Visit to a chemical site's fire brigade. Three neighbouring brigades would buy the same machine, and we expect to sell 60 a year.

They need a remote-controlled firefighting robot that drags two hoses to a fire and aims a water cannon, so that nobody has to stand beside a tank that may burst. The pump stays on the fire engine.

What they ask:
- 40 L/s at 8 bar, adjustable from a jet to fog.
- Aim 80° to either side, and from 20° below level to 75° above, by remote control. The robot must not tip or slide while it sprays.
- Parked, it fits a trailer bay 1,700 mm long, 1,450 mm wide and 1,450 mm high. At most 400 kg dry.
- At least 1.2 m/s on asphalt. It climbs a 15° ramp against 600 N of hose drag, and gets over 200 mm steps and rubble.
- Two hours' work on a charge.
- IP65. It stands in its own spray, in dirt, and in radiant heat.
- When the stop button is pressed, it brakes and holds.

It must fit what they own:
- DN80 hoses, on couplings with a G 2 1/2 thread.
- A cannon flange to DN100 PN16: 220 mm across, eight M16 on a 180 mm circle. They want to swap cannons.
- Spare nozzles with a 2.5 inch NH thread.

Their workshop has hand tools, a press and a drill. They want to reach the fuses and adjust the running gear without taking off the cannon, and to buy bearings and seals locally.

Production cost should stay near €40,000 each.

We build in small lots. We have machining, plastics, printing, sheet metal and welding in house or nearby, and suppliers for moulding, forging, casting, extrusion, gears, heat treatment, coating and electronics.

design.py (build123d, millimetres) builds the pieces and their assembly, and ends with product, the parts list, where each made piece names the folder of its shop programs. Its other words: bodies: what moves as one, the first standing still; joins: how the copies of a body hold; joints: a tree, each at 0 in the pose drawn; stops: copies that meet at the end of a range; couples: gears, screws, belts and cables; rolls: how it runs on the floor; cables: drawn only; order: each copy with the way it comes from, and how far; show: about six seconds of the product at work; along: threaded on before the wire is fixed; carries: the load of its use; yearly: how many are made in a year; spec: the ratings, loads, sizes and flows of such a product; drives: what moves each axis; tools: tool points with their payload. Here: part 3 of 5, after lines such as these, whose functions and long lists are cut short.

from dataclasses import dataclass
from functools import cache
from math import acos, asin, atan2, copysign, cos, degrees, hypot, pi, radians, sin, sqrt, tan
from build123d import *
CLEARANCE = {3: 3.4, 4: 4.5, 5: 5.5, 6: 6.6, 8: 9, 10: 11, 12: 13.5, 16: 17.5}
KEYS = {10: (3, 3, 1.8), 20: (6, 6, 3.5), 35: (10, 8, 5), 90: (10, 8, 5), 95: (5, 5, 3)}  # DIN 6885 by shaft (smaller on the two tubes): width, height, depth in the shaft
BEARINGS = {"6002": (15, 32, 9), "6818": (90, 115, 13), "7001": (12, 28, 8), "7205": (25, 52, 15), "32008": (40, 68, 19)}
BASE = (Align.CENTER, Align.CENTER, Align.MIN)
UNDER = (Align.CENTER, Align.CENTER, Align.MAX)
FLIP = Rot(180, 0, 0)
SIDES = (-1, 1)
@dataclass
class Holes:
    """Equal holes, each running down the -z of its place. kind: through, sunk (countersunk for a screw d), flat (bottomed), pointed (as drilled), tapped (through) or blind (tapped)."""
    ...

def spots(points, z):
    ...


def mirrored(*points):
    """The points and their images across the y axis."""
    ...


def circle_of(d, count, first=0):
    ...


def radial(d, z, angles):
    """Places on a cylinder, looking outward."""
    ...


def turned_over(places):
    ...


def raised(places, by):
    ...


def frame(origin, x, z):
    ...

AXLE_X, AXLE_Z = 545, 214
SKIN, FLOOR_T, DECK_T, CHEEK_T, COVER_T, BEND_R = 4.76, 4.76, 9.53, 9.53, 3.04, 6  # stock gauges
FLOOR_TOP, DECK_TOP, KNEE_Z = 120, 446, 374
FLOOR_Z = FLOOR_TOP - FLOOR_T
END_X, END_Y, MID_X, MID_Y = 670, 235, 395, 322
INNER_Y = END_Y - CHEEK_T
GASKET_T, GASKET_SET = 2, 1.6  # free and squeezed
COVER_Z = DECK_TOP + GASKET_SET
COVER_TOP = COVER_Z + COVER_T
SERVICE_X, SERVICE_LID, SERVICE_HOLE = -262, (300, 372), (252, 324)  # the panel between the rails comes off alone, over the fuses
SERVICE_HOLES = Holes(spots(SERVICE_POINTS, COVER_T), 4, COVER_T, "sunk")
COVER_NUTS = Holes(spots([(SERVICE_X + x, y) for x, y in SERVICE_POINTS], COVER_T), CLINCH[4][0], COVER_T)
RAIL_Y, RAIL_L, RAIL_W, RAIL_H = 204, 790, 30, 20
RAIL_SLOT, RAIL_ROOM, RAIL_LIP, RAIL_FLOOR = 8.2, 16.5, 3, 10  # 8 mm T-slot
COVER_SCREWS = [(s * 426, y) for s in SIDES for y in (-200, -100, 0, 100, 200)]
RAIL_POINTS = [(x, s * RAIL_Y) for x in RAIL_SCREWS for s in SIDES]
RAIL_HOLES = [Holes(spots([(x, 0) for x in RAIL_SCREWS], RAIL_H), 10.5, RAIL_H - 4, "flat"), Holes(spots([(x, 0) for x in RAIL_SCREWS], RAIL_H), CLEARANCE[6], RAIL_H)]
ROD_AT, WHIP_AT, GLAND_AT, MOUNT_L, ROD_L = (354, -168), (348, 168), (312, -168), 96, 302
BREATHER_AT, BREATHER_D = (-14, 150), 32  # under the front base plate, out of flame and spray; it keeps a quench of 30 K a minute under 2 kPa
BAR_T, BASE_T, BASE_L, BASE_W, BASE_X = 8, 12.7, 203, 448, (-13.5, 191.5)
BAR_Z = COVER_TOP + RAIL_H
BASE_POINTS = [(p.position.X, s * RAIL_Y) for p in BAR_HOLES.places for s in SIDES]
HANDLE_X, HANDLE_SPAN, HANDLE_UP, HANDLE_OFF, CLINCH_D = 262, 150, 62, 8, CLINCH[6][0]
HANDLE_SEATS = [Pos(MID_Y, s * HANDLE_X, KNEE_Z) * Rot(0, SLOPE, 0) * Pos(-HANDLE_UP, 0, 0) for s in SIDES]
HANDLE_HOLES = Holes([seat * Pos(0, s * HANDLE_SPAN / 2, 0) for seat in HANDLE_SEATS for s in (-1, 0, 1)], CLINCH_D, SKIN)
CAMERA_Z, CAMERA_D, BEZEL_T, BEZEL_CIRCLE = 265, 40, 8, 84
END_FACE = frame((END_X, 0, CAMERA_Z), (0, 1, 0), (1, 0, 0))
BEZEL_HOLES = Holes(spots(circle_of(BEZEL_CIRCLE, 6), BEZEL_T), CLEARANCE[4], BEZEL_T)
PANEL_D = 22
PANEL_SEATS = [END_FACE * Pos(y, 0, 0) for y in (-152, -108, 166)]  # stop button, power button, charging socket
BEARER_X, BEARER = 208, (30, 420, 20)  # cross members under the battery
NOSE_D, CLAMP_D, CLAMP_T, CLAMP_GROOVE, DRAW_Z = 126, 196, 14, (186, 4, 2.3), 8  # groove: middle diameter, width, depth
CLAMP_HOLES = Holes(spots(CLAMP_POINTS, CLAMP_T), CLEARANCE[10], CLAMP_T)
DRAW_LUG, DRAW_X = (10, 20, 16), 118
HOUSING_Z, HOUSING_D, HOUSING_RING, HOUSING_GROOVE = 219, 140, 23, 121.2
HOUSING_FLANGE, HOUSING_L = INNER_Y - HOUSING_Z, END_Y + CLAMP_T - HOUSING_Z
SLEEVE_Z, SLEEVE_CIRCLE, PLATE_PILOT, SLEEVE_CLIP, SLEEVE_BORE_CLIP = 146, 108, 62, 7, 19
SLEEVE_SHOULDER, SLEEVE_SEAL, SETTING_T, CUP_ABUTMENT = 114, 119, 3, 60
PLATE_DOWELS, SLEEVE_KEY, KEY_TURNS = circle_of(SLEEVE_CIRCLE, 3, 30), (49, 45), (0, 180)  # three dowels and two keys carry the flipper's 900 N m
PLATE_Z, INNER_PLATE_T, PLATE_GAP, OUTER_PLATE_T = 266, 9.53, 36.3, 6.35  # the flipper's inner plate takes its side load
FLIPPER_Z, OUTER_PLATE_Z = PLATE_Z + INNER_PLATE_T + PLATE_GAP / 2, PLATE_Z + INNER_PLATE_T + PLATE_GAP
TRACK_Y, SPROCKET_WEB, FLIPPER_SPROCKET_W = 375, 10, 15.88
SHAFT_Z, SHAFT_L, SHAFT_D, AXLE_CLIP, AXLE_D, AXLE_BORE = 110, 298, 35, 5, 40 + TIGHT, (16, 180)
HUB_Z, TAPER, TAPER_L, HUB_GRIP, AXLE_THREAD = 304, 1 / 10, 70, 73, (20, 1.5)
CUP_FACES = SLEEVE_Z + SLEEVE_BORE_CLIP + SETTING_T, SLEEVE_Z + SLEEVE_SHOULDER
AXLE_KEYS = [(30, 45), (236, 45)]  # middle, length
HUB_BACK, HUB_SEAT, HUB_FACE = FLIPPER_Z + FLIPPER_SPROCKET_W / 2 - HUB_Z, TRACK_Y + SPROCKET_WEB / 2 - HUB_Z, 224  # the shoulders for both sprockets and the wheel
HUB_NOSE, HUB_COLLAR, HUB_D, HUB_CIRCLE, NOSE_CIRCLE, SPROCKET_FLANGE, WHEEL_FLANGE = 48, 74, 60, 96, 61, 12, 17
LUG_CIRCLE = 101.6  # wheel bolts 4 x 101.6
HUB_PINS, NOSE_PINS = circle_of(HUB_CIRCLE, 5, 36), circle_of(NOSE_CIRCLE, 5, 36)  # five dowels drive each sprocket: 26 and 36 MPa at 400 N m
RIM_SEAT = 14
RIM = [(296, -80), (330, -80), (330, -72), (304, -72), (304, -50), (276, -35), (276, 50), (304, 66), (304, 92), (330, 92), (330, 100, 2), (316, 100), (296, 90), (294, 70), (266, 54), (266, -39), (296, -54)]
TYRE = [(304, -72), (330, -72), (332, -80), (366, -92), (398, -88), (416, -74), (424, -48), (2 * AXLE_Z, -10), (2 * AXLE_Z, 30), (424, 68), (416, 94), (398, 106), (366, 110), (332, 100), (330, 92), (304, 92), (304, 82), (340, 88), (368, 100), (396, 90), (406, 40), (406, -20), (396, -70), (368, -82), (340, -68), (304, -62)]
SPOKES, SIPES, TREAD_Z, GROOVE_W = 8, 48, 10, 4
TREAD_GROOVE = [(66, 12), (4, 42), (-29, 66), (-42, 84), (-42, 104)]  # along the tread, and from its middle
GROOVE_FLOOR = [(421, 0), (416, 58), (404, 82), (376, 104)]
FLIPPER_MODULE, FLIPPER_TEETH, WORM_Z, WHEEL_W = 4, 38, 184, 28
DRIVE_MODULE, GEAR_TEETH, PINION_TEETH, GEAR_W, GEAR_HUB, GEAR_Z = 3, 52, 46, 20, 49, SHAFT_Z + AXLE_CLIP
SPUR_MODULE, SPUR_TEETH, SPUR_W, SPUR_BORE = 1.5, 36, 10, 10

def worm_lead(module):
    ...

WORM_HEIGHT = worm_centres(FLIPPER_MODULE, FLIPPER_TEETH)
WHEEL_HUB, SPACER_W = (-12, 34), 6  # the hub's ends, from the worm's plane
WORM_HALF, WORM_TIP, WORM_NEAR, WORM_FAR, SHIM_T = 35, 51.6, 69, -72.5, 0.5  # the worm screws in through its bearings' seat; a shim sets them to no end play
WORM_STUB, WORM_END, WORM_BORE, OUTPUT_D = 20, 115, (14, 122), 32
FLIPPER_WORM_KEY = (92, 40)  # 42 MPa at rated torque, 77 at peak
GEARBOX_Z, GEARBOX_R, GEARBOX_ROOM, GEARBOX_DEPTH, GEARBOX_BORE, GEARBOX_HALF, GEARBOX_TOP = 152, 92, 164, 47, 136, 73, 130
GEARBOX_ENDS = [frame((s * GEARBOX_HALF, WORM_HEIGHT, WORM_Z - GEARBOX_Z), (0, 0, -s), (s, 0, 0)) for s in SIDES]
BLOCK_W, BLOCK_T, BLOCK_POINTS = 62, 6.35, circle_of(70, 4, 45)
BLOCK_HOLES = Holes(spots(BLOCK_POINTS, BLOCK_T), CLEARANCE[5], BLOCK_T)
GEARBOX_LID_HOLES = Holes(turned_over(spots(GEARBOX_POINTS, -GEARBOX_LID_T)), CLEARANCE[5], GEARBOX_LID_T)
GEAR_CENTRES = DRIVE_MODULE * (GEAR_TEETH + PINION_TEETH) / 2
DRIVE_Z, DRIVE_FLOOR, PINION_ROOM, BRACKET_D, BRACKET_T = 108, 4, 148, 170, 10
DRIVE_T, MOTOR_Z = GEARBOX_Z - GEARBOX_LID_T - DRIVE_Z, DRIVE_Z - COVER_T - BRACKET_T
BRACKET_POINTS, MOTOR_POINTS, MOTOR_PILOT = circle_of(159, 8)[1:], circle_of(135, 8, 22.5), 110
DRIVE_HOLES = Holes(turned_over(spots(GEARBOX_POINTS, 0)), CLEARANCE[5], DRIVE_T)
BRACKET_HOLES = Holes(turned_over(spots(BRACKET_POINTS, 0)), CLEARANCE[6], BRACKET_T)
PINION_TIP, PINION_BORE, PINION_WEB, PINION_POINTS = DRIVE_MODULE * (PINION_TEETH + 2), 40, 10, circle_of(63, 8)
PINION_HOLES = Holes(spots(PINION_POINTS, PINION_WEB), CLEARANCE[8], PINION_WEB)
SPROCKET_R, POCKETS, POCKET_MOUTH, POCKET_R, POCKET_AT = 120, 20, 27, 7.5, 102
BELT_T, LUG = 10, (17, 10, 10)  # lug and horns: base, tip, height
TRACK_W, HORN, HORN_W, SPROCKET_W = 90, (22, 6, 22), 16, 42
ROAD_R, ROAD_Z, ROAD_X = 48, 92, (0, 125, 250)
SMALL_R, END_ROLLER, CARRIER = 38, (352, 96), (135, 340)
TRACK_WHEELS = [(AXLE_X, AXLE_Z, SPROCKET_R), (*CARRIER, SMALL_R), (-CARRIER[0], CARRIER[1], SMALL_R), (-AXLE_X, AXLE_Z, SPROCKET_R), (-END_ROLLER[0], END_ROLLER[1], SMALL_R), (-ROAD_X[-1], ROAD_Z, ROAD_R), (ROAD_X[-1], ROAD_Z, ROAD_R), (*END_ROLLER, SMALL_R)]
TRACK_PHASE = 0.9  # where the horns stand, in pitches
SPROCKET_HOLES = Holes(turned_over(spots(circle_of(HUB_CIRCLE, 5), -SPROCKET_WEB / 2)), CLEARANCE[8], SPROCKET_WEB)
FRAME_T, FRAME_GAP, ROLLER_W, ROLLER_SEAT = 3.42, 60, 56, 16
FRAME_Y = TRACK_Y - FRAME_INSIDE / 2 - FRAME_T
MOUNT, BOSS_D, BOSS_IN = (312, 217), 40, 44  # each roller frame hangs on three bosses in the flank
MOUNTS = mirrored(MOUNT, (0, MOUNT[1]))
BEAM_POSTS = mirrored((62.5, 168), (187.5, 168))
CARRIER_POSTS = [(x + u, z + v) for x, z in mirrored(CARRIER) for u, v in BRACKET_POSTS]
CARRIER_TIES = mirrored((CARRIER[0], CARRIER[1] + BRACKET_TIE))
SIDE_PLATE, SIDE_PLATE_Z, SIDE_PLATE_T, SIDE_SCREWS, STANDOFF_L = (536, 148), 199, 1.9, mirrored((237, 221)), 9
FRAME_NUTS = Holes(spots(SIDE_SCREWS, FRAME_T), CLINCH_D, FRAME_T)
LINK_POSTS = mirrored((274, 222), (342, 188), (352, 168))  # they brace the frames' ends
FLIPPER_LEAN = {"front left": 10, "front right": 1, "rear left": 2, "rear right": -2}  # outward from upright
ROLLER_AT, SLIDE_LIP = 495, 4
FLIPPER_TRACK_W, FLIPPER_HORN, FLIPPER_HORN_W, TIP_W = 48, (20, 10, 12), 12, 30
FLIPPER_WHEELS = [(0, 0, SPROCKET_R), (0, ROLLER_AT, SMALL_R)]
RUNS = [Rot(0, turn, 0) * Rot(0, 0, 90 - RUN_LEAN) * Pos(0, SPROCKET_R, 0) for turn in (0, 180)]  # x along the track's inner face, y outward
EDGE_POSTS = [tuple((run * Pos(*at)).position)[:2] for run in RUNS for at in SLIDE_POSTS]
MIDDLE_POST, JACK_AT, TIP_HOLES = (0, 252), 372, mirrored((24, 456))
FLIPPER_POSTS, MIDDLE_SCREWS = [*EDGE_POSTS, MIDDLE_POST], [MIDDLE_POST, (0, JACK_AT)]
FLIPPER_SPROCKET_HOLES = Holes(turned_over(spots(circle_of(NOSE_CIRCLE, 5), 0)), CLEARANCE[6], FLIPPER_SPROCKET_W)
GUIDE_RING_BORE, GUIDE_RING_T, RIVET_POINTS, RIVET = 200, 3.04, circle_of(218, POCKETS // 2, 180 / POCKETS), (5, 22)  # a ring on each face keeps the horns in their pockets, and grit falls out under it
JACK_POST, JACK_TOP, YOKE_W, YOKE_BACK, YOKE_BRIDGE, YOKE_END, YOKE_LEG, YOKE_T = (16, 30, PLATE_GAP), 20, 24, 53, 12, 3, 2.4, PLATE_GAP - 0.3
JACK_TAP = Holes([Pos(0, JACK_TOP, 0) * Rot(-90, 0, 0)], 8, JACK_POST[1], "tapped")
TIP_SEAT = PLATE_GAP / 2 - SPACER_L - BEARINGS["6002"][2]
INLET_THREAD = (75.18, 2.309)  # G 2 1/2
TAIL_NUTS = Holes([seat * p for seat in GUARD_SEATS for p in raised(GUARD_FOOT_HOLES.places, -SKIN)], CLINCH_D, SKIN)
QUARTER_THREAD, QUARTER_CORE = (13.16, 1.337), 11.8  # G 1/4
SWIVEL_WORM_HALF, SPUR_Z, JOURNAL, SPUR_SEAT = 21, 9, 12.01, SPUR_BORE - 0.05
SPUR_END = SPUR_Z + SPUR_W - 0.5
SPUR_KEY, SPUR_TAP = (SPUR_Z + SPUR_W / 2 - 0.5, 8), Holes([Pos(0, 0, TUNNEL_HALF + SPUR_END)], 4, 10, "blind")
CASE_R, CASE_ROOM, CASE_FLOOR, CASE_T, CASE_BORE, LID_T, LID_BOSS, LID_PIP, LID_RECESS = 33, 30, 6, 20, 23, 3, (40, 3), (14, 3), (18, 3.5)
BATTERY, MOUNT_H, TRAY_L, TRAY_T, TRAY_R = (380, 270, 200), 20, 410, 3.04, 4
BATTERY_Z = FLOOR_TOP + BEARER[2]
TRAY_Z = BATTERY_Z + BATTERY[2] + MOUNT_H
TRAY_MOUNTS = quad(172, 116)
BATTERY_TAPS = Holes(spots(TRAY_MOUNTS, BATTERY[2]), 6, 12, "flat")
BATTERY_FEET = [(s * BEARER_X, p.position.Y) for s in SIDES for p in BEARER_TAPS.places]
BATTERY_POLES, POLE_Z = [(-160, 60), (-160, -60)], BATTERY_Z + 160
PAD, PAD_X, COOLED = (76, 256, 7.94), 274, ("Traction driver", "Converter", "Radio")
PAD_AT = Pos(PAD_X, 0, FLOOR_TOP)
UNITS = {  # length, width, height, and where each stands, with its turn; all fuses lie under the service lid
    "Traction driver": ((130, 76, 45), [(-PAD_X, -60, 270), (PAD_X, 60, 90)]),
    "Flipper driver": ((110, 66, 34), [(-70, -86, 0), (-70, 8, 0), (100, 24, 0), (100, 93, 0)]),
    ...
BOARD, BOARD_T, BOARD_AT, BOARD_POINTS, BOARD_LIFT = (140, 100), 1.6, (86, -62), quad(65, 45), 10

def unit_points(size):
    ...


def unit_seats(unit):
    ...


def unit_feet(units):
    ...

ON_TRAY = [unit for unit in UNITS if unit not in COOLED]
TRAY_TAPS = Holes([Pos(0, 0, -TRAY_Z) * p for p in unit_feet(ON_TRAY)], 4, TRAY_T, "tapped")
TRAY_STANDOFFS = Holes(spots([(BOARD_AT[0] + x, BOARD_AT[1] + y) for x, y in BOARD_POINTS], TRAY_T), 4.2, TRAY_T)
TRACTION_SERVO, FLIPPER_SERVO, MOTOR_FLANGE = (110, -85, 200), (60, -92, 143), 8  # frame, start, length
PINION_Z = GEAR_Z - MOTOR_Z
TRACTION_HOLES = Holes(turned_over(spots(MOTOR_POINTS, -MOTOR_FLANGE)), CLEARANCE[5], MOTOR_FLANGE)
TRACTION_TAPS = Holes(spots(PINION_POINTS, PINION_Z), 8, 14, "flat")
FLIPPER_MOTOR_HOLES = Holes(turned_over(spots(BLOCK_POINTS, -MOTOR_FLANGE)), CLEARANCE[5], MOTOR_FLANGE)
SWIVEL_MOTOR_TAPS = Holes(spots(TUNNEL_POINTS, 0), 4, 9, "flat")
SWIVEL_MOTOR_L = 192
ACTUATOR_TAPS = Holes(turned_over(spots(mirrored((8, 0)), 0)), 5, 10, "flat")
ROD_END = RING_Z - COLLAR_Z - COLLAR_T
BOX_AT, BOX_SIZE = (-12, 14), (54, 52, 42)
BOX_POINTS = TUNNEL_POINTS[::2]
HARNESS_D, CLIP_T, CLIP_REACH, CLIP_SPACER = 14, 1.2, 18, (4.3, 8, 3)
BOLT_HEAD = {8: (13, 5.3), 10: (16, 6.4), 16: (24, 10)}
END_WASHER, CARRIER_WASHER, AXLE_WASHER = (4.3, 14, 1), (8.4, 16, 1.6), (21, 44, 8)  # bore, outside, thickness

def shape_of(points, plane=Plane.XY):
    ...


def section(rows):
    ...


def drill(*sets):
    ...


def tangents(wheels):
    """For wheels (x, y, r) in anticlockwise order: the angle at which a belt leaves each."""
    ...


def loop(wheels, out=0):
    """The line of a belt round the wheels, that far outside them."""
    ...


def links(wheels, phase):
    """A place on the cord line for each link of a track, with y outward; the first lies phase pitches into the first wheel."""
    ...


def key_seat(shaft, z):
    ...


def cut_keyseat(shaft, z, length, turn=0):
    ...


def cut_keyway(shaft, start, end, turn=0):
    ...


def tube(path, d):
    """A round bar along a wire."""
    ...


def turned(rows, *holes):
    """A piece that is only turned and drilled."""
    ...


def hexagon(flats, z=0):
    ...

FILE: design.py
def make_slot_nut():
    with BuildPart() as nut:
        Box(20, RAIL_ROOM - 0.5, 5, align=UNDER)
        Box(20, RAIL_SLOT - 0.3, 2, align=BASE)
        Hole(4)
    return nut.part


def make_key(shaft, length):
    with BuildPart() as key:
        with BuildSketch():
            SlotOverall(length, KEYS[shaft][0])
        extrude(amount=KEYS[shaft][1])
    return key.part


def make_bearing_ring(number, outer):
    """In the large sizes the inner ring carries the row of balls."""
    bore, outside, width = BEARINGS[number]
    race, gap = bore + 0.32 * (outside - bore), 0.04 * outer
    balls = [(d + 2 * gap, width / 2 + s * (width / 4 + gap)) for s in SIDES for d in (race, bore + 0.75 * (outside - bore))[::-s] if bore > 20]
    if outer:
        return turned([(race + 2 * gap, 0.3), *balls, (race + 2 * gap, width - 0.3), (race + 2, width - 0.3), (race + 2, width), (outside, width, 0.3), (outside, 0, 0.3), (race + 2, 0), (race + 2, 0.3)])
    return turned([(bore, 0, 0.3), (race, 0), *balls, (race, width), (bore, width, 0.3)])


def make_taper_ring(outer):
    """Of a 32008 bearing, with the cup's back on z = 0; the cone carries the rollers."""
    bore, outside, width = BEARINGS["32008"]
    if outer:
        return turned([(57.6, 0), (outside, 0, 1), (outside, 14.5, 0.3), (64.9, 14.5)])
    return turned([(bore, 0, 0.3), (47, 0), (47, 2), (58.5, 2), (64.8, 14.5), (62, 17), (55, 17), (55, width), (bore, width, 1)])


def make_lip_seal(shaft, outside, width):
    return turned([(shaft - 0.4, width - 2), (shaft + 4, width - 4), (shaft + 4, width - 1.5), (outside - 3, width - 1.5), (outside - 3, 0), (outside, 0, 0.5), (outside, width), (shaft + 1, width)])


def make_o_ring(bore):
    with BuildPart() as ring:
        Torus(bore / 2 + 1.5, 1.5)
    return ring.part


def make_dowel(d, length):
    return turned([(0, 0), (d, 0, 0.6), (d, length, 0.6), (0, length)])


def make_harness_clip():
    outside = HARNESS_D / 2 + CLIP_T
    with BuildPart() as clip:
        with Locations((CLIP_REACH / 2 - 3, 0, 0)):
            Box(CLIP_REACH + 6, 12, CLIP_T, align=BASE)
        with Locations((CLIP_REACH, 0, outside + CLIP_T / 2)):
            Cylinder(outside, 12, rotation=(90, 0, 0))
            Cylinder(HARNESS_D / 2, 12, rotation=(90, 0, 0), mode=Mode.SUBTRACT)
        drill(Holes([Pos(0, 0, CLIP_T)], CLEARANCE[4], CLIP_T))
    return clip.part


def make_rim():
    with BuildPart() as rim:
        with BuildSketch():
            with PolarLocations(0, SPOKES):
                add(Face(loop([(52, 0, 16), (104, 0, 8.5)])))
                add(Face(loop([(104, 0, 8.5), (156, 0, 5)])))
        extrude(amount=100)
        with BuildSketch(Plane.XZ):
            with BuildLine():
                face = ThreePointArc((30, 24), (95, 73), (162, 99))
                Polyline(face @ 1, (162, 90), (147, 72), (105, 48), (68, 0), (30, 0), face @ 0)
            make_face()
        revolve(axis=Axis.Z, mode=Mode.INTERSECT)
        Cylinder(66, 20, align=BASE)
        Cylinder(31, 24, align=BASE)
        revolve(section([(0, 0), (HUB_D, 0), (HUB_D, 10), (48, 10), (48, 24), (0, 24)]), Axis.Z, mode=Mode.SUBTRACT)
        revolve(section(RIM), Axis.Z)
        drill(Holes(spots(circle_of(LUG_CIRCLE, 4), 60), 21, 60 - RIM_SEAT, "flat"), Holes(spots(circle_of(LUG_CIRCLE, 4), RIM_SEAT), CLEARANCE[12], RIM_SEAT))
    return rim.part


def make_centre_cap():
    return turned([(44, -10), (48.04, -10, 0.5), (48.04, 0), (58, 0), (56, 12, 4), (0, 14), (0, 11), (44, 9)])


def tread_groove():
    """A sipe in the inner shoulder, and the groove that sweeps on from it toward the crown."""
    (_, crown), (_, edge) = GROOVE_FLOOR[0], GROOVE_FLOOR[-1]
    with BuildPart() as groove:
        with BuildSketch(Plane.YZ):
            with BuildLine():
                Polyline(*[(y, TREAD_Z - z) for y, z in TREAD_GROOVE])
                offset(amount=GROOVE_W, side=Side.LEFT, kind=Kind.INTERSECTION)
            make_face()
        extrude(amount=AXLE_Z + 5, dir=(1, 0, 0))
        revolve(section([(d, TREAD_Z - z) for d, z in (*GROOVE_FLOOR, (3 * AXLE_Z, edge), (3 * AXLE_Z, crown))]), Axis.Z, mode=Mode.INTERSECT)
    return groove.part


def make_tyre():
    inner = tread_groove()
    outer = Rot(0, 0, 180 / SIPES) * inner.mirror(Plane.XY.offset(TREAD_Z))
    with BuildPart() as tyre:
        revolve(section(TYRE), Axis.Z)
        add([Rot(0, 0, 360 * (k - 0.25) / SIPES) * groove for groove in (inner, outer) for k in range(SIPES)], mode=Mode.SUBTRACT, clean=False)
    return tyre.part


def make_track(wheels, phase, width, horn, horn_width):
    """Lies in XY about z = 0."""
    tooth = lambda size, way: shape_of([(-size[0] / 2, 0), (size[0] / 2, 0), (size[0] / 2, way * BELT_T / 2), (size[1] / 2, way * (BELT_T / 2 + size[2])), (-size[1] / 2, way * (BELT_T / 2 + size[2])), (-size[0] / 2, way * BELT_T / 2)][::way]).face()
    places, lug, guide = links(wheels, phase), tooth(LUG, 1), tooth(horn, -1)
    with BuildPart() as track:
        with BuildSketch():
            add(Face(loop(wheels, BELT_T), [loop(wheels)]))
            add([p * lug for p in places])
        extrude(amount=width / 2, both=True)
        add([p * Pos(0, 0, -horn_width / 2) * Solid.extrude(guide, (0, 0, horn_width)) for p in places])
    return track.part


def make_main_track():
    return make_track(TRACK_WHEELS, TRACK_PHASE, TRACK_W, HORN, HORN_W)


def make_flipper_track(corner):
    return make_track(FLIPPER_WHEELS, flipper_phase[corner], FLIPPER_TRACK_W, FLIPPER_HORN, FLIPPER_HORN_W)


def servo(flange, start, length, turn=0):
    """A servomotor's square frame, brake, encoder cap and two sockets, down -z from start."""
    with BuildSketch(Plane.XY.offset(start)) as outline:
        RectangleRounded(flange, flange, flange / 7, rotation=turn)
    with BuildPart() as motor:
        extrude(outline.sketch, amount=-0.55 * length)
        with Locations((0, 0, start)):
            Cylinder(flange / 2 - 1, 0.72 * length, align=UNDER)
            Cylinder(0.36 * flange, length, align=UNDER)
        with Locations(*[(0, flange / 2 - 3, z) for z in servo_sockets(start, length)]):
            Cylinder(flange / 8, 18, rotation=(-90, 0, 0), align=BASE)
    return motor.part


def servo_sockets(start, length):
    return [start - 0.15 * length, start - 0.4 * length]


def make_traction_motor():
    pilot = MOTOR_PILOT - 0.03
    with BuildPart() as motor:
        revolve(section([(80.1, 10), (pilot, 10, 0.5), (pilot, 0), (145, 0, 0.5), (145, -MOTOR_FLANGE, 0.5), (118, -MOTOR_FLANGE), (118, -60, 2), (100, -60), (100, TRACTION_SERVO[1]), (0, TRACTION_SERVO[1]), (0, -4), (80.1, -4)]), Axis.Z)
        add(servo(*TRACTION_SERVO))
        drill(TRACTION_HOLES)
    return motor.part


def make_traction_output():
    pilot = PINION_BORE - 0.03
    return turned([(0, -3.9), (80, -3.9), (80, PINION_Z, 0.5), (pilot, PINION_Z), (pilot, PINION_Z + 6, 0.5), (0, PINION_Z + 6)], TRACTION_TAPS)


def make_flipper_motor():
    """Its frame stands on a corner, so that a key passes it to the flange's screws."""
    pilot = GEARBOX_HALF - WORM_NEAR
    with BuildPart() as motor:
        Box(BLOCK_W, BLOCK_W, MOTOR_FLANGE, align=UNDER)
        revolve(section([(0, 0), (51.9, 0), (51.9, pilot, 0.5), (44, pilot), (44, pilot - 1), (0, pilot - 1)]), Axis.Z)
        Cylinder(30, -FLIPPER_SERVO[1], align=UNDER)
        add(servo(*FLIPPER_SERVO, 45))
        drill(Holes([Pos(0, 0, pilot)], OUTPUT_D + 0.1, 48 + pilot, "flat"), FLIPPER_MOTOR_HOLES)
    return motor.part


def make_flipper_output():
    shoulder, bottom = GEARBOX_HALF - WORM_NEAR, GEARBOX_HALF - WORM_END - 1
    with BuildPart() as bush:
        revolve(section([(0, -47.9), (OUTPUT_D, -47.9), (OUTPUT_D, shoulder), (WORM_STUB, shoulder, 0.5), (WORM_STUB, bottom), (0, bottom)]), Axis.Z)
        cut_keyway(WORM_STUB, bottom, shoulder)
    return bush.part


def make_swivel_motor():
    rows = [(16.1, 3), (CASE_BORE - 0.1, 3, 0.5), (CASE_BORE - 0.1, 0), (58, 0, 1), (58, -38), (55, -40), (55, -44), (58, -46), (58, 8 - SWIVEL_MOTOR_L), (50, 6 - SWIVEL_MOTOR_L), (50, -SWIVEL_MOTOR_L, 2), (0, -SWIVEL_MOTOR_L), (0, -20), (16.1, -20)]
    return turned(rows, SWIVEL_MOTOR_TAPS)


def make_swivel_output():
    with BuildPart() as shaft:
        revolve(section([(0, -19.9), (16, -19.9), (16, SPUR_Z), (SPUR_SEAT, SPUR_Z), (SPUR_SEAT, SPUR_END, 0.5), (SPUR_TAP.d, SPUR_END), (SPUR_TAP.d, SPUR_END - SPUR_TAP.depth), (0, SPUR_END - SPUR_TAP.depth)]), Axis.Z)
        cut_keyseat(SPUR_BORE, *SPUR_KEY)
    return shaft.part


def make_spray_actuator():
    with BuildPart() as case:
        with BuildSketch():
            RectangleRounded(32, 30, 6)
        extrude(amount=84)
        Cone(15, 11, 116, align=BASE)
        with Locations((0, -13, 44)):
            Cylinder(23, 64, rotation=(0, 90, 0))
            Cylinder(15, 72, rotation=(0, 90, 0))
        drill(Holes([Pos(0, 0, 116)], 12.1, 66, "flat"), ACTUATOR_TAPS)
    return case.part


def make_spray_rod():
    return turned([(0, 51), (12, 51), (12, ROD_END, 0.5), (6, ROD_END), (6, ROD_END - 13), (0, ROD_END - 13)])


def make_pressure_sensor():
    with BuildPart() as sensor:
        revolve(section([(0, -12), (QUARTER_THREAD[0], -12, 1), (QUARTER_THREAD[0], 0), (24, 0), (24, 6), (46, 6, 1), (46, 38, 3), (0, 38)]), Axis.Z)
        extrude(hexagon(27), amount=6)
    return sensor.part


def make_hose_coupling():
    with BuildPart() as coupling:
        revolve(section([(INLET_THREAD[0], 0), (92, 0, 1), (92, 16), (100, 18), (100, 30), (94, 32), (94, 38), (112, 40, 2), (112, 62, 5), (88, 62), (88, 70, 1), (74, 70), (74, 50), (62, 44), (62, 24), (INLET_THREAD[0], 24)]), Axis.Z)
        with Locations((0, 0, 70)):
            with PolarLocations(47, 2):
                Box(9, 26, 22)
        with Locations((0, 0, 34)):
            Box(3, 63, 18)  # the check valve's flaps, open
    return coupling.part


def make_handle():
    with BuildPart() as handle:
        with BuildSketch():
            RectangleRounded(44, 216, 16)
        extrude(amount=6)
        with BuildLine(Plane.YZ) as grip:
            FilletPolyline((-102, 3), (-90, 31), (90, 31), (102, 3), radius=14)
        add(Pos(-9, 0, 0) * tube(grip.wire(), 13))
        with Locations((0, 0, 0)):
            Box(80, 260, 20, align=UNDER, mode=Mode.SUBTRACT)
        drill(Holes(spots([(HANDLE_OFF, s * HANDLE_SPAN / 2) for s in (-1, 0, 1)], 6), CLEARANCE[6], 6))
    return handle.part


def make_camera():
    return turned([(0, -50), (CAMERA_D, -50, 2), (CAMERA_D, 0), (50, 0), (50, 3), (30, 3), (24, 6), (0, 7)])


def make_panel_fitting(head, height):
    return turned([(0, -34), (20, -34), (20, -16), (PANEL_D, -16), (PANEL_D, 0), (head, 0), (head, 4, 1), (head - 6, 4), (head - 6, height, 2), (0, height)])


def make_gland():
    with BuildPart() as gland:
        revolve(section([(0, -8), (16, -8), (16, 1), (15.2, 1), (15.2, 5.5), (21.2, 5.5), (21.2, 20), (15.2, 25), (0, 25)]), Axis.Z)
        extrude(hexagon(19), amount=3.5)
        Hole(5)
    return gland.part


def make_breather():
    with BuildPart() as breather:
        revolve(section([(24, -10), (BREATHER_D, -10, 0.5), (BREATHER_D, 0), (38, 0), (38, 8), (34, 8), (34, 10), (39, 10), (39, 18, 2), (0, 18), (0, 12), (24, 12)]), Axis.Z)
        extrude(hexagon(41), amount=5)
        drill(Holes([Pos(0, 0, 5)], 24, 5))
    return breather.part


def make_antenna_base():
    return turned([(0, -14), (16, -14, 0.5), (16, 0), (24, 0), (24, 6), (20, 8), (20, MOUNT_L, 1), (10, MOUNT_L), (10, MOUNT_L - 12), (0, MOUNT_L - 12)])


def make_rod_antenna():
    return turned([(0, -10), (10, -10), (10, 0), (18, 0), (18, ROD_L), (0, ROD_L)])


def make_antenna_cap():
    return turned([(18, -22), (20, -22), (20, 4, 2), (0, 4), (0, 0), (18, 0)])


def make_whip_antenna():
    return turned([(0, -10), (10, -10), (10, 0), (14, 0), (12, 48), (3.5, 56), (3.5, 470), (11, 474), (11, 522), (2, 526), (2, 720), (0, 720)])


def make_junction_box():
    with BuildPart() as box:
        with Locations(BOX_AT):
            Box(*BOX_SIZE, align=BASE)
        fillet(box.edges().filter_by(Axis.Z), 5)
        drill(Holes(spots(BOX_POINTS, BOX_SIZE[2]), CLEARANCE[4], BOX_SIZE[2]), Holes(spots(BOX_POINTS, BOX_SIZE[2]), 8, BOX_SIZE[2] - 6, "flat"))
    return box.part


def make_battery():
    with BuildPart() as battery:
        Box(*BATTERY, align=BASE)
        fillet(battery.edges().filter_by(Axis.Z), 10)
        Box(2 * BEARER_X + 28, 220, 5, align=BASE)
        with Locations(*[(-BATTERY[0] / 2, y, 160) for _, y in BATTERY_POLES]):
            Cylinder(12, 28, rotation=(0, 90, 0))
        drill(BATTERY_TAPS, Holes(spots(BATTERY_FEET, 5), CLEARANCE[8], 5))
    return battery.part


def make_rubber_mount():
    return turned([(0, -10), (6, -10), (6, 0), (25, 0), (25, MOUNT_H), (6, MOUNT_H), (6, MOUNT_H - 9), (0, MOUNT_H - 9)])


def make_unit(name):
    """A boxed electrical unit on its mounting flange, with ribs on top."""
    (length, width, height), _ = UNITS[name]
    with BuildPart() as unit:
        Box(length, width, 3, align=BASE)
        Box(length - 24, width, height, align=BASE)
        if width > 60:
            with Locations((0, 0, height)):
                with GridLocations(0, 8, 1, int(width / 8) - 3):
                    Box(length - 50, 4, 8, mode=Mode.SUBTRACT)
        drill(Holes(spots(unit_points((length, width)), 3), CLEARANCE[4], 3))
    return unit.part


# Layout: where each copy lies, what it moves with, and the order in which it goes in. Every screw takes medium thread locker, threads
# that pass the hull's skin or a waterway take thread sealant, and the gear cases' caps, covers and lids liquid gasket

copies, bodies, joins, joints, couples, drives, stops, order = {}, {"hull": []}, [], [], [], [], [], []
X, Y, Z = (1, 0, 0), (0, 1, 0), (0, 0, 1)
DOWN = (0, 0, -1)
CORNERS = {"front left": (-1, -1), "front right": (-1, 1), "rear left": (1, -1), "rear right": (1, 1)}
WHEEL_ANGLE = {"front left": 29, "front right": 6, "rear left": 6, "rear right": 29}
DRIVEN = {"left": "rear left", "right": "front right"}
SIDE = {"left": -1, "right": 1}


def point(place, at=(0, 0, 0)):
    return [round(v, 3) for v in (place * Pos(*at)).position]


def heading(place, way=Z):
    return [round(v, 5) for v in (place * Pos(*way)).position - place.position]


def copy_of(piece, place, body="hull"):
    copies.setdefault(piece, []).append(place)
    name = f"{piece}-{len(copies[piece])}"
    bodies.setdefault(body, []).append(name)
    return name


def move(steps, names, way, travel):
    """One step of the order; way is a direction, or a list of straight moves from the place outward."""
    steps.append({"put": names, **({"path": way} if isinstance(way[0], (list, tuple)) else {"from": way, "travel": travel})})


def put(steps, piece, place, body="hull", way=Z, travel=80):
    """Adds one copy, which comes from way in its own axes."""
    name = copy_of(piece, place, body)
    move(steps, [name], heading(place, way), travel)
    return name


def put_all(steps, piece, places, body="hull", way=Z, travel=80):
    names, batches = [copy_of(piece, place, body) for place in places], {}
    for name, place in zip(names, places):
        batches.setdefault(tuple(heading(place, way)), []).append(name)
    for direction, batch in batches.items():
        move(steps, batch, list(direction), travel)
    return names


def screws(steps, kind, d, length, places, body="hull", on=Location()):
    return put_all(steps, f"{kind} M{d}x{length}", [on * place for place in places], body, travel=length + 8)


def put_pair(steps, first, second, way, travel):
    """Both parts of a bought unit, each as (piece, place, body)."""
    names = [copy_of(*first), copy_of(*second)]
    move(steps, names, way, travel)
    return names


def bearing(steps, number, place, shaft, seat, way, travel):
    """shaft and seat: the bodies that carry its rings."""
    return put_pair(steps, (f"Bearing {number} inner", place, shaft), (f"Bearing {number} outer", place, seat), heading(place, way), travel)


def pressed(rings, shaft, seat):
    joins.extend([[rings[0], shaft, "press"], [rings[1], seat, "press"]])


def group(steps, name, inner, way, travel=None):
    steps.append({"group": name, "steps": inner})
    move(steps, ["@" + name], way, travel)


def hinge(name, on, place, way=Z, span=None):
    joints.append({"name": name, "type": "hinge", "on": on, "moves": name, "at": point(place), "axis": heading(place, way), **({"range": span} if span else {})})


def bearing_angle(place, other):
    """The direction from place to other, about the z of place."""
    there = (place.inverse() * other).position
    return degrees(atan2(there.Y, there.X))


def meshed_gear(gear, gear_teeth, pinion, teeth):
    """The pinion's place, turned into mesh."""
    return pinion * Rot(0, 0, bearing_angle(pinion, gear) + bearing_angle(gear, pinion) * gear_teeth / teeth - 180 / teeth)


def worm_ratio(wheel, teeth, worm):
    return -teeth * round(Vector(heading(wheel)).cross(-Vector(heading(worm, X))).dot(Vector(heading(worm))))


def meshed_worm(wheel, teeth, worm):
    """The place of a worm whose x points at its wheel, turned into mesh."""
    return worm * Rot(0, 0, -bearing_angle(wheel, worm) * worm_ratio(wheel, teeth, worm))


def side_frame(side):
    """x along the hull, y up, z outward."""
    return frame((0, 0, 0), (-side, 0, 0), (0, side, 0))


def corner_frame(corner):
    end, side = CORNERS[corner]
    return side_frame(side) * Pos(-end * side * AXLE_X, AXLE_Z, 0)


def axle_angle(corner):
    """The turn of an axle at which its sprocket's pockets take the main track's horns."""
    end, side = CORNERS[corner]
    centre = Pos(-end * side * AXLE_X, AXLE_Z, 0)
    horn = max(links(TRACK_WHEELS, TRACK_PHASE), key=lambda p: p.position.X * centre.position.X)
    angle, pitch = bearing_angle(centre, horn), 360 / POCKETS
    return angle + pitch * round((WHEEL_ANGLE[corner] - angle) / pitch)


def flipper_angle(corner):
    end, side = CORNERS[corner]
    return end * side * FLIPPER_LEAN[corner]


axles = {corner: corner_frame(corner) * Rot(0, 0, axle_angle(corner)) for corner in CORNERS}
flippers = {corner: corner_frame(corner) * Rot(0, 0, flipper_angle(corner)) for corner in CORNERS}
flipper_phase = {corner: (axle_angle(corner) - flipper_angle(corner) - tangents(FLIPPER_WHEELS)[-1]) * POCKETS / 360 % 1 for corner in CORNERS}
axle_gears, sockets = {}, {}  # sockets: where cables end, by name: a place whose z points along the leaving cable


def press_nuts(steps, sheet, place, holes, d):
    """Clinch nuts behind a sheet's holes."""
    for nut in put_all(steps, f"Clinch nut M{d}", [place * p * FLIP for p in raised(holes.places, -holes.depth)], travel=20):
        joins.append([nut, sheet, "press"])


def with_nuts(steps, piece, place, holes, way):
    inner = []
    sheet = put(inner, piece, place)
    press_nuts(inner, sheet, place, holes, 6)
    group(steps, sheet.lower(), inner, heading(place, way), 120)
    return sheet


def toward_end(corner):
    """A corner's frame, with x toward its end of the hull."""
    end, side = CORNERS[corner]
    return corner_frame(corner) * Rot(0, 0, 90 + 90 * end * side)


def weld_hull():
    """TIG welds throughout."""
    floor = put(order, "Floor", Pos(0, 0, FLOOR_Z))
    for x in (-BEARER_X, BEARER_X):
        joins.append([put(order, "Battery bearer", Pos(x, 0, FLOOR_TOP)), floor, "weld"])
    joins.extend([pad, floor, "weld"] for pad in put_all(order, "Cooling pad", [PAD_AT, Rot(0, 0, 180) * PAD_AT]))
    ribs = {side: put_all(order, "Frame rib", [side_frame(side) * Pos(x - SKIN / 2, 0, MID_Y - SKIN) * Rot(0, 90, 0) for x, _ in MOUNTS], way=Y) for side in SIDES}
    ends = {-1: put(order, "Nose", Rot(0, 0, 180), way=X), 1: with_nuts(order, "Tail", Location(), TAIL_NUTS, X)}
    joins.extend([name, floor, "weld"] for name in ends.values())
    cheeks, flanks = {}, {}
    for corner, (end, side) in CORNERS.items():
        place = frame((end * AXLE_X, side * (INNER_Y + END_Y) / 2, AXLE_Z), (end, 0, 0), (0, -end, 0)) * Pos(0, 0, -CHEEK_T / 2)
        cheeks[end, side] = put(order, "Cheek", place, way=(0, 0, -end * side))
        joins.extend([cheeks[end, side], other, "weld"] for other in (floor, ends[end]))
        joins.append([put(order, "Draw lug", toward_end(corner) * Pos(DRAW_X - DRAW_LUG[0] / 2, 0, END_Y)), cheeks[end, side], "weld"])
    deck = put(order, "Deck", Pos(0, 0, DECK_TOP - DECK_T))
    joins.extend([deck, other, "weld"] for other in (*ends.values(), *cheeks.values()))
    for side in SIDES:
        flanks[side] = with_nuts(order, "Flank", Rot(0, 0, 90 * side), HANDLE_HOLES, X)
        joins.extend([flanks[side], other, "weld"] for other in (floor, deck))
        for boss, rib in zip(put_all(order, "Frame boss", [side_frame(side) * p for p in spots(MOUNTS, MID_Y)]), ribs[side]):
            joins.extend([a, b, "weld"] for a, b in ((boss, flanks[side]), (rib, boss), (rib, flanks[side]), (rib, floor)))
    for end, side in CORNERS.values():
        place = frame((end * (MID_X + SKIN / 2), 0, 0), (0, side, 0), (side, 0, 0)) * Pos(0, 0, -SKIN / 2)
        step = put(order, "Step plate", place, way=(0, 0, end * side))
        joins.extend([step, other, "weld"] for other in (flanks[side], cheeks[end, side]))
    for side in SIDES:
        place = Rot(0, 0, 90 * side)
        put_all(order, "Handle", [place * seat * Pos(-HANDLE_OFF, 0, 0) for seat in HANDLE_SEATS])
        screws(order, "Button screw", 6, 16, raised(HANDLE_HOLES.places, 6), on=place)

def fit_panels():
    for end, wall in (("front", Rot(0, 0, 180) * END_FACE), ("rear", END_FACE)):
        face = wall * Pos(0, 0, GASKET_SET)
        put(order, "Camera gasket", wall)
        put(order, "Camera", face)
        put(order, "Camera bezel", face)
        screws(order, "Button screw", 4, 14, BEZEL_HOLES.places, on=face)
        sockets[f"{end} camera"] = face * Pos(0, 0, -50) * FLIP
    for piece, seat in zip(("Stop button", "Power button", "Charging socket"), PANEL_SEATS):
        put(order, piece, seat)
        move(order, [copy_of("Panel nut M22", seat * Pos(0, 0, -SKIN) * FLIP)], [[-340, 0, 0], [0, 0, 300]], None)
        sockets[piece] = seat * Pos(0, 10, -26) * Rot(-90, 0, 0)


def fit_worm(steps, corner, case, wheel):
    """The worm is screwed in along its wheel's teeth, and a bearing follows from each end."""
    end, side = CORNERS[corner]
    inward, body = end * side, f"worm {corner}"
    rest = corner_frame(corner) * Pos(0, WORM_HEIGHT, WORM_Z) * frame((0, 0, 0), (0, -1, 0), (inward, 0, 0))
    shaft = meshed_worm(flippers[corner], FLIPPER_TEETH, rest)
    far, near = (corner_frame(corner) * Pos(0, 0, GEARBOX_Z) * mouth for mouth in GEARBOX_ENDS[::inward])
    worm, face = copy_of("Flipper worm", shaft, body), near * Rot(0, 180, 0)
    steps.append({"put": [worm], "from": heading(rest), "travel": 170, "lead": worm_lead(FLIPPER_MODULE), "at": point(rest)})
    for mouth, sunk in ((near, GEARBOX_HALF - WORM_NEAR), (far, SHIM_T)):
        pressed(bearing(steps, "7205", mouth * Pos(0, 0, -sunk - BEARINGS["7205"][2]), body, "hull", Z, 70), worm, case)
    put(steps, "Worm shim", far * Pos(0, 0, -SHIM_T), travel=20)
    put(steps, "Worm block", far, travel=20)
    screws(steps, "Cap screw", 5, 20, BLOCK_HOLES.places, on=far)
    key = copy_of("Key 6x6x40", shaft * key_seat(WORM_STUB, FLIPPER_WORM_KEY[0]), body)
    move(steps, [key], [heading(shaft, (6, 0, 0)), heading(shaft, (0, 0, 50))], None)
    unit = put_pair(steps, ("Flipper motor", face, "hull"), ("Flipper output", shaft * Pos(0, 0, GEARBOX_HALF) * FLIP, body), heading(near), 60)
    screws(steps, "Cap screw", 5, 20, FLIPPER_MOTOR_HOLES.places, on=face)
    hinge(body, "hull", rest)
    couples.append({"follows": body, "drive": f"flipper {corner}", "ratio": inward * worm_ratio(flippers[corner], FLIPPER_TEETH, rest), "between": [worm, wheel]})
    drives.append({"joint": f"flipper {corner}", "by": unit, "rated": 480, "peak": 900, "speed": 17, "brake": True})  # 1.27 N m x 28 x 38 x 0.36
    for lead, z in zip(("power", "encoder"), servo_sockets(*FLIPPER_SERVO[1:])):
        sockets[f"{corner} {lead}"] = face * Pos(0, FLIPPER_SERVO[0] / 2 + 15, z) * Rot(-90, 0, 0)


def fit_axle_gear(steps, corner):
    """The gear and its case, on a driven corner; the case's screws hold the lid too."""
    at, axle, wheel = corner_frame(corner), axles[corner], f"wheel {corner}"
    put(steps, "Drive case", at * Pos(0, 0, DRIVE_Z), way=DOWN)
    key = copy_of("Key 10x8x45", axle * Pos(0, 0, SHAFT_Z) * key_seat(SHAFT_D, AXLE_KEYS[0][0]), wheel)
    move(steps, [key], [heading(axle, (6, 0, 0)), heading(at, (0, 0, -70))], None)
    axle_gears[corner] = put(steps, "Axle gear", axle * Pos(0, 0, GEAR_Z), wheel, DOWN)
    put(steps, "Circlip 35", axle * Pos(0, 0, GEAR_Z), wheel, DOWN, 20)
    put(steps, "Drive cover", at * Pos(0, 0, DRIVE_Z - COVER_T), way=DOWN)
    screws(steps, "Cap screw", 5, 60, raised(DRIVE_HOLES.places, COVER_T), on=at * Pos(0, 0, DRIVE_Z))


def fit_corner(corner):
    """Built and run in on the bench with its flipper motor, lowered through the hatch, and fastened from outside."""
    at, axle, arm, steps = corner_frame(corner), axles[corner], flippers[corner], []
    wheel, flipper, (end, side) = f"wheel {corner}", f"flipper {corner}", CORNERS[corner]
    case_at, sleeve_at, hub_ends = at * Pos(0, 0, GEARBOX_Z), arm * Pos(0, 0, SLEEVE_Z), [WORM_Z + z for z in WHEEL_HUB]
    sleeve = put(steps, "Flipper sleeve", sleeve_at, flipper)
    housing_steps = []  # flat on the anvil the housing takes its bearing and its seal; a tube on the inner ring then presses all three onto the sleeve
    housing = put(housing_steps, "Corner housing", at * Pos(0, 0, HOUSING_Z))
    outer = bearing(housing_steps, "6818", at * Pos(0, 0, hub_ends[1] + SPACER_W), flipper, "hull", Z, 40)
    seal = put(housing_steps, "Sleeve seal", at * Pos(0, 0, HOUSING_Z + HOUSING_L - 8), travel=20)
    group(steps, f"housing {corner}", housing_steps, heading(at, DOWN), 120)
    case = put(steps, "Worm case", case_at, way=DOWN, travel=120)
    joins.append([housing, case, "glue"])  # retaining compound, which also seals it; the cheek then clamps its flange
    put(steps, "Wheel spacer", arm * Pos(0, 0, hub_ends[1]), flipper, DOWN, 90)
    for seat in (sleeve_at * Rot(0, 0, turn) * key_seat(90, SLEEVE_KEY[0]) for turn in KEY_TURNS):
        move(steps, [copy_of("Key 10x8x45", seat, flipper)], [heading(seat, (0, 0, 6)), heading(at, (0, 0, -90))], None)
    bronze = put(steps, "Flipper worm wheel", arm * Pos(0, 0, WORM_Z), flipper, DOWN, 90)
    put(steps, "Wheel spacer", arm * Pos(0, 0, hub_ends[0] - SPACER_W), flipper, DOWN)
    lid = put(steps, "Worm case lid", case_at, way=DOWN)
    inner = bearing(steps, "6818", at * Pos(0, 0, SLEEVE_Z + SLEEVE_CLIP), flipper, "hull", DOWN, 40)
    put(steps, "Circlip 90", sleeve_at * Pos(0, 0, SLEEVE_CLIP), flipper, DOWN, 20)
    far = bearing(steps, "32008", at * Pos(0, 0, CUP_FACES[1]) * FLIP, wheel, flipper, Z, 130)
    shaft = put(steps, "Axle", axle * Pos(0, 0, SHAFT_Z), wheel, DOWN, 280)
    near = bearing(steps, "32008", at * Pos(0, 0, CUP_FACES[0]), wheel, flipper, DOWN, 90)
    put(steps, "Setting ring", sleeve_at * Pos(0, 0, SLEEVE_BORE_CLIP), flipper, DOWN)
    put(steps, "Circlip 68", sleeve_at * Pos(0, 0, SLEEVE_BORE_CLIP), flipper, DOWN)
    lip = put(steps, "Axle seal", at * Pos(0, 0, SLEEVE_Z + SLEEVE_SEAL), flipper, travel=160)
    for rings, on, seat in ((outer, sleeve, housing), (inner, sleeve, lid), (far, shaft, sleeve), (near, shaft, sleeve)):
        pressed(rings, on, seat)
    dowels = put_all(steps, "Dowel 8x18", [arm * p for p in spots(PLATE_DOWELS, PLATE_Z - 12)], flipper, travel=30)
    joins.extend([[seal, housing, "press"], *[[name, sleeve, "press"] for name in (lip, *dowels)]])
    if corner in DRIVEN.values():
        fit_axle_gear(steps, corner)
    else:
        screws(steps, "Cap screw", 5, 20, GEARBOX_LID_HOLES.places, on=case_at)
    fit_worm(steps, corner, case, bronze)
    group(order, f"corner {corner}", steps, [[0, -side * 50, 0], [-end * 30, 0, 0], [0, -side * 136, 0], [0, 0, 25], [-end * 204, 0, 0], [0, -side * 40, 0], [0, 0, 400]])
    steps, clamp_at = [], toward_end(corner) * Pos(0, 0, END_Y)
    put(order, "O-ring 121x3", at * Pos(0, 0, HOUSING_Z + HOUSING_RING), travel=190)
    put(steps, "Corner clamp", clamp_at)
    put(steps, "O-ring 183x3", clamp_at * Pos(0, 0, CLAMP_GROOVE[2] / 2), way=DOWN, travel=20)
    group(order, f"clamp {corner}", steps, heading(at), 190)
    put_all(order, "Sealing washer M10", [clamp_at * p for p in CLAMP_HOLES.places], travel=20)
    screws(order, "Bolt", 10, 40, raised(CLAMP_HOLES.places, 1.5), on=clamp_at)  # snug here, and tight once the track is tensioned
    hinge(flipper, "hull", at * Pos(0, 0, WORM_Z), (0, 0, end * side), [-8 - FLIPPER_LEAN[corner], 180 - FLIPPER_LEAN[corner]])
    hinge(wheel, "hull", at * Pos(0, 0, WORM_Z), (0, 0, -side))  # the axle runs in the flipper's sleeve, on the same axis


def end_screw(steps, place, body):
    """A large washer and a screw in a shaft's end."""
    put(steps, "End washer M4", place, body, travel=140)
    screws(steps, "Button screw", 4, 10, [place * Pos(0, 0, END_WASHER[2])], body)


def fit_traction(side):
    corner = DRIVEN[side]
    wheel, body, steps, (end, y) = f"wheel {corner}", f"{side} pinion", [], CORNERS[corner]
    face = corner_frame(corner) * Pos(-GEAR_CENTRES, 0, MOTOR_Z)
    shaft = meshed_gear(axles[corner], GEAR_TEETH, face, PINION_TEETH)
    unit = put_pair(steps, ("Traction motor", face, "hull"), ("Traction output", shaft, body), Z, 80)
    put(steps, "Motor bracket", face)
    screws(steps, "Cap screw", 5, 20, TRACTION_HOLES.places, on=face)
    pinion = put(steps, "Drive pinion", shaft * Pos(0, 0, PINION_Z), body)
    screws(steps, "Cap screw", 8, 20, PINION_HOLES.places, body, shaft * Pos(0, 0, PINION_Z))
    group(order, f"{side} drive", steps, [[0, -y * 32, 0], [0, 0, 12], [-end * 228, 0, 0], [0, y * 40, 0], [0, 0, 450]])
    for p in BRACKET_HOLES.places:  # each comes down beside the motor, and passes over or under it to its hole
        _, up, _ = point(p)
        round_motor = [[0, 0, round(copysign(BRACKET_D / 2, up) - up, 3)]] * (up != 0)
        move(order, [copy_of("Cap screw M6x25", face * p)], [[0, -y * 36, 0], *round_motor, [round(end * 324 - (face * p).position.X, 3), 0, 0], [0, 0, 400]], None)
    hinge(body, "hull", face, (0, 0, -y))
    couples.append({"follows": body, "drive": wheel, "ratio": -GEAR_TEETH / PINION_TEETH, "between": [pinion, axle_gears[corner]]})
    drives.append({"joint": wheel, "by": unit, "rated": 200, "peak": 400, "speed": 398, "brake": True})  # 4.8 N m x 40 x 1.13 x 0.92; the brake holds 360
    for lead, z in zip(("power", "encoder"), servo_sockets(*TRACTION_SERVO[1:])):
        sockets[f"{side} {lead}"] = face * Pos(0, TRACTION_SERVO[0] / 2 + 15, z) * Rot(-90, 0, 0)


def fit_roller(steps, name, roller, axle, seat, place, on, axis, way=Z):
    """A roller with its bearings and axle, built aside; returns the roller."""
    inner = []
    shaft = put(inner, axle, place, on)
    first = bearing(inner, "6002", place * Pos(0, 0, seat), on, name, Z, 40)
    wheel = put(inner, roller, place, name, DOWN)
    second = bearing(inner, "6002", place * FLIP * Pos(0, 0, seat), on, name, Z, 40)
    for rings in (first, second):
        pressed(rings, shaft, wheel)
    put_all(inner, "End spacer" if axle == "End axle" else "Roller spacer", raised([place, place * FLIP], seat + BEARINGS["6002"][2]), on, travel=20)
    group(steps, name, inner, heading(place, way), 160)
    hinge(name, on, place, axis)
    return wheel


def fit_hub(corner):
    """The hub takes both sprockets on the bench; returns the flipper's and the main track's."""
    axle, wheel, steps, inner = axles[corner], f"wheel {corner}", [], []
    hub, main_at, small_at = (axle * Pos(0, 0, z) for z in (HUB_Z, TRACK_Y, FLIPPER_Z - FLIPPER_SPROCKET_W / 2))
    barrel = put(steps, "Wheel hub", hub, wheel)
    for piece, points, z in (("Dowel 8x18", HUB_PINS, HUB_SEAT - 8), ("Dowel 6x24", NOSE_PINS, HUB_BACK - 12)):
        joins.extend([pin, barrel, "press"] for pin in put_all(steps, piece, [hub * p for p in spots(points, z)], wheel, DOWN, 30))
    main = put(steps, "Track sprocket", main_at, wheel, DOWN, 130)
    screws(steps, "Cap screw", 8, 20, SPROCKET_HOLES.places, wheel, main_at)
    small = put(inner, "Flipper sprocket", small_at, wheel)
    put(inner, "Guide ring", small_at * Pos(0, 0, -GUIDE_RING_T), wheel, DOWN)
    put(inner, "Guide ring", small_at * Pos(0, 0, FLIPPER_SPROCKET_W), wheel)
    put_all(inner, "Rivet 5x22", [axle * p for p in spots(RIVET_POINTS, FLIPPER_Z + RIVET[1] / 2)], wheel, travel=40)
    group(steps, f"flipper sprocket {corner}", inner, heading(axle, DOWN), 60)
    screws(steps, "Cap screw", 6, 30, FLIPPER_SPROCKET_HOLES.places, wheel, small_at)
    put(order, "Key 10x8x45", axle * Pos(0, 0, SHAFT_Z) * key_seat(SHAFT_D, AXLE_KEYS[1][0]), wheel, travel=20)
    group(order, f"hub {corner}", steps, heading(axle), 140)
    put(order, "Axle washer", hub * Pos(0, 0, HUB_GRIP), wheel, travel=180)
    put(order, "Axle nut", hub * Pos(0, 0, HUB_GRIP + AXLE_WASHER[2]), wheel, travel=180)
    return small, main


def fit_flipper(corner):
    """Returns the main track's sprocket."""
    arm, flipper = flippers[corner], f"flipper {corner}"
    middle, steps, side = arm * Pos(0, 0, FLIPPER_Z), [], CORNERS[corner][1]

    def fasten(steps, z, length, over):
        for *screw, points in (("Cap screw", 6, length, EDGE_POSTS), ("Button screw", 6, length, MIDDLE_SCREWS), ("Button screw", 8, 16, [(0, ROLLER_AT)])):
            screws(steps, *screw, over(spots(points, z)), flipper, arm)

    put(steps, "Inner flipper plate", arm * Pos(0, 0, PLATE_Z), flipper)
    put_all(steps, "Flipper post", [middle * p for p in spots(FLIPPER_POSTS, 0)], flipper)
    inner, post_at, yoke_at = [], middle * Pos(0, JACK_AT, 0), middle * Pos(0, ROLLER_AT, 0)
    put(inner, "Jack post", post_at, flipper)
    put(inner, "Nut M8", post_at * JACK_TAP.places[0], flipper)
    put(inner, "Bolt M8x70", yoke_at * Pos(0, -YOKE_BACK - BOLT_HEAD[8][1], 0) * Rot(-90, 0, 0), flipper)
    group(steps, f"jack {corner}", inner, heading(arm), 60)
    put(steps, "Tip yoke", yoke_at, flipper)
    tip = fit_roller(steps, f"tip roller {corner}", "Tip roller", "Tip axle", TIP_SEAT, yoke_at, flipper, (0, 0, -side), Y)
    move(steps, [copy_of("Slide rail", middle * run, flipper) for run in RUNS], heading(arm), 60)
    fasten(steps, PLATE_Z, 20, turned_over)
    group(order, flipper, steps, heading(arm), 160)
    screws(order, "Button screw", 8, 20, spots(circle_of(SLEEVE_CIRCLE, 6), PLATE_Z + INNER_PLATE_T), flipper, arm)
    driver, main = fit_hub(corner)
    track = copy_of(f"Flipper track {corner}", middle, flipper)
    order.append({"put": [track], "in_place": "wound"})  # endless: laid into the sprocket, then over the slack tip roller from the side
    move(order, [copy_of("Outer flipper plate", arm * Pos(0, 0, OUTER_PLATE_Z), flipper)], [heading(arm, way) for way in ((0, 0, 12), (0, 260, 0), (0, 0, 120))], None)
    fasten(order, OUTER_PLATE_Z + OUTER_PLATE_T, 16, list)
    couples.append({"follows": f"tip roller {corner}", "drive": f"wheel {corner}", "between": [driver, tip], "belt": track})  # it also turns as the flipper swings
    return main


def fit_running_gear(side, sprockets):
    at, steps, rollers = side_frame(SIDE[side]), [], []
    layer = lambda k: at * Pos(0, 0, FRAME_Y + (0, FRAME_T, 2 * FRAME_T + FRAME_GAP, 3 * FRAME_T + FRAME_GAP, 4 * FRAME_T + FRAME_GAP)[k])
    road, carriers = mirrored(*[(x, ROAD_Z) for x in ROAD_X]), mirrored(CARRIER)

    def black_plates(k):
        put(steps, "Roller beam", layer(k))
        put_all(steps, "Carrier bracket", [layer(k) * p for p in spots(carriers, 0)])

    def fasten(frame_face, beam_face, over):
        screws(steps, "Button screw", 8, 20, over(spots(BEAM_POSTS + CARRIER_POSTS, 0)), on=frame_face)
        screws(steps, "Button screw", 8, 16, over(spots(mirrored(END_ROLLER), 0)), on=frame_face)
        screws(steps, "Button screw", 6, 16, over(spots(LINK_POSTS, 0)), on=frame_face)
        screws(steps, "Button screw", 8, 16, over(spots(road + CARRIER_TIES, 0)), on=beam_face)
        seats = [beam_face * p for p in over(spots(carriers, 0))]
        put_all(steps, "Washer M8", seats, travel=20)
        screws(steps, "Button screw", 8, 16, raised(seats, CARRIER_WASHER[2]))

    put(steps, "Track frame", layer(0))
    black_plates(1)
    put_all(steps, "Frame post", [at * p for p in spots(BEAM_POSTS + CARRIER_POSTS + CARRIER_TIES, TRACK_Y)])
    put_all(steps, "Link post", [at * p for p in spots(LINK_POSTS, TRACK_Y)])
    for kind, roller, axle, points in (("road", "Road roller", "Roller axle", road), ("carrier", "Small roller", "Roller axle", carriers), ("end", "Small roller", "End axle", mirrored(END_ROLLER))):
        for k, place in enumerate(spots(points, TRACK_Y), 1):
            name = f"{side} {kind} roller {k}"
            rollers.append((name, fit_roller(steps, name, roller, axle, ROLLER_SEAT, at * place, "hull", (0, 0, -SIDE[side]))))
    fasten(layer(0), layer(1), turned_over)
    put_all(steps, "Frame sleeve", [layer(1) * p for p in spots(mirrored(MOUNT), 0)])
    black_plates(2)
    with_nuts(steps, "Track frame", layer(3), FRAME_NUTS, Z)
    fasten(layer(4), layer(3), list)
    group(order, f"{side} roller frame", steps, heading(at), 240)
    screws(order, "Cap screw", 16, 100, spots(mirrored(MOUNT), 0), on=layer(4))
    middle_screw = copy_of("Cap screw M16x30", layer(1) * Pos(*MOUNTS[-1]))  # its key passes through the outer frame
    move(order, [middle_screw], [heading(at, (0, 0, 40)), [0, 0, 160]], None)
    track = copy_of("Main track", at * Pos(0, 0, TRACK_Y))
    order.append({"put": [track], "in_place": "wound"})  # endless: laid on from the side with both corners slid inward
    for corner in (f"front {side}", f"rear {side}"):
        screws(order, "Cap screw", 6, 30, radial(2 * DRAW_X, END_Y + DRAW_Z, (0,)), on=toward_end(corner))
    put_all(order, "Side spacer", [layer(4) * p for p in spots(SIDE_SCREWS, 0)])
    put(order, "Side plate", layer(4) * Pos(0, 0, STANDOFF_L))
    screws(order, "Button screw", 6, 20, spots(SIDE_SCREWS, STANDOFF_L + SIDE_PLATE_T), on=layer(4))
    driven = DRIVEN[side]
    idle = next(corner for corner in CORNERS if corner.endswith(side) and corner != driven)
    for name, wheel in [(f"wheel {idle}", sprockets[idle]), *rollers]:
        couples.append({"follows": name, "drive": f"wheel {driven}", "between": [sprockets[driven], wheel], "belt": track})


def fit_electrics():
    floor, tray_at, steps = Pos(0, 0, BATTERY_Z), Pos(0, 0, TRAY_Z), []
    for name in COOLED:
        put_all(order, name, unit_seats(name), travel=400)
    screws(order, "Button screw", 4, 10, raised(unit_feet(COOLED), 3))
    put(order, "Battery", floor, travel=400)
    screws(order, "Cap screw", 8, 20, spots(BATTERY_FEET, 5), on=floor)
    put_all(order, "Rubber mount", [floor * p for p in BATTERY_TAPS.places], travel=140)
    tray = put(steps, "Tray", tray_at)
    for name in put_all(steps, "Standoff M3x10", [tray_at * p for p in raised(TRAY_STANDOFFS.places, -TRAY_T)], way=DOWN):
        joins.append([name, tray, "press"])
    board = tray_at * Pos(*BOARD_AT, BOARD_LIFT)
    put(steps, "Control board", board)
    screws(steps, "Cap screw", 3, 8, spots(BOARD_POINTS, BOARD_T), on=board)
    for name in ON_TRAY:
        put_all(steps, name, unit_seats(name))
    screws(steps, "Button screw", 4, 8, raised(TRAY_TAPS.places, 3), on=tray_at)
    group(order, "tray", steps, Z, 140)
    screws(order, "Button screw", 6, 10, spots(TRAY_MOUNTS, TRAY_T), on=tray_at)


def close_deck():
    steps, top = [], Pos(0, 0, COVER_TOP)
    put(order, "Deck gasket", Pos(0, 0, DECK_TOP))
    put_all(order, "Washer M6", spots(COVER_SCREWS + RAIL_POINTS, DECK_TOP), travel=20)
    press_nuts(steps, put(steps, "Deck cover", Pos(0, 0, COVER_Z)), Pos(0, 0, COVER_Z), COVER_NUTS, 4)
    put(steps, "Cable gland", top * Pos(*GLAND_AT))
    put_all(steps, "Antenna base", [top * Pos(*at) for at in (ROD_AT, WHIP_AT)])
    put_all(steps, "Thin nut M16", turned_over(spots([ROD_AT, WHIP_AT, GLAND_AT], COVER_Z)), travel=30)
    put(steps, "Breather", top * Pos(*BREATHER_AT))
    put(steps, "Thin nut M32", Pos(*BREATHER_AT, COVER_Z) * FLIP, travel=30)
    group(order, "cover", steps, Z, 80)
    screws(order, "Button screw", 6, 16, spots(COVER_SCREWS, COVER_TOP))
    for side in SIDES:
        rail = top * Pos(0, side * RAIL_Y, 0)
        put(order, "Rail", rail)
        screws(order, "Cap screw", 6, 20, raised(RAIL_HOLES[0].places, -RAIL_HOLES[0].depth), on=rail)
    plates = [Pos(x, 0, BAR_Z) for x in BASE_X]
    for nut in sorted((plate * p for plate in plates for p in spots(BASE_POINTS, -RAIL_LIP)), key=lambda p: -p.position.X):
        move(order, [copy_of("Slot nut M8", nut)], [-1, 0, 0], nut.position.X + RAIL_L / 2 + 20)
    for piece, plate in zip(("Front base plate", "Rear base plate"), plates):
        put_all(order, "Base bar", [plate * Pos(0, s * RAIL_Y, 0) for s in SIDES])
        put(order, piece, plate * Pos(0, 0, BAR_T))
        screws(order, "Cap screw", 8, 30, spots(BASE_POINTS, BAR_T + BASE_T), on=plate)
    lid = top * Pos(SERVICE_X, 0, GASKET_SET)
    for piece, place in (("Service gasket", top * Pos(SERVICE_X, 0, 0)), ("Service lid", lid)):
        move(order, [copy_of(piece, place)], [[0, 0, 6], [-10, 0, 0], [0, 0, 80]], None)
    screws(order, "Sunk screw", 4, 12, SERVICE_HOLES.places, on=lid)
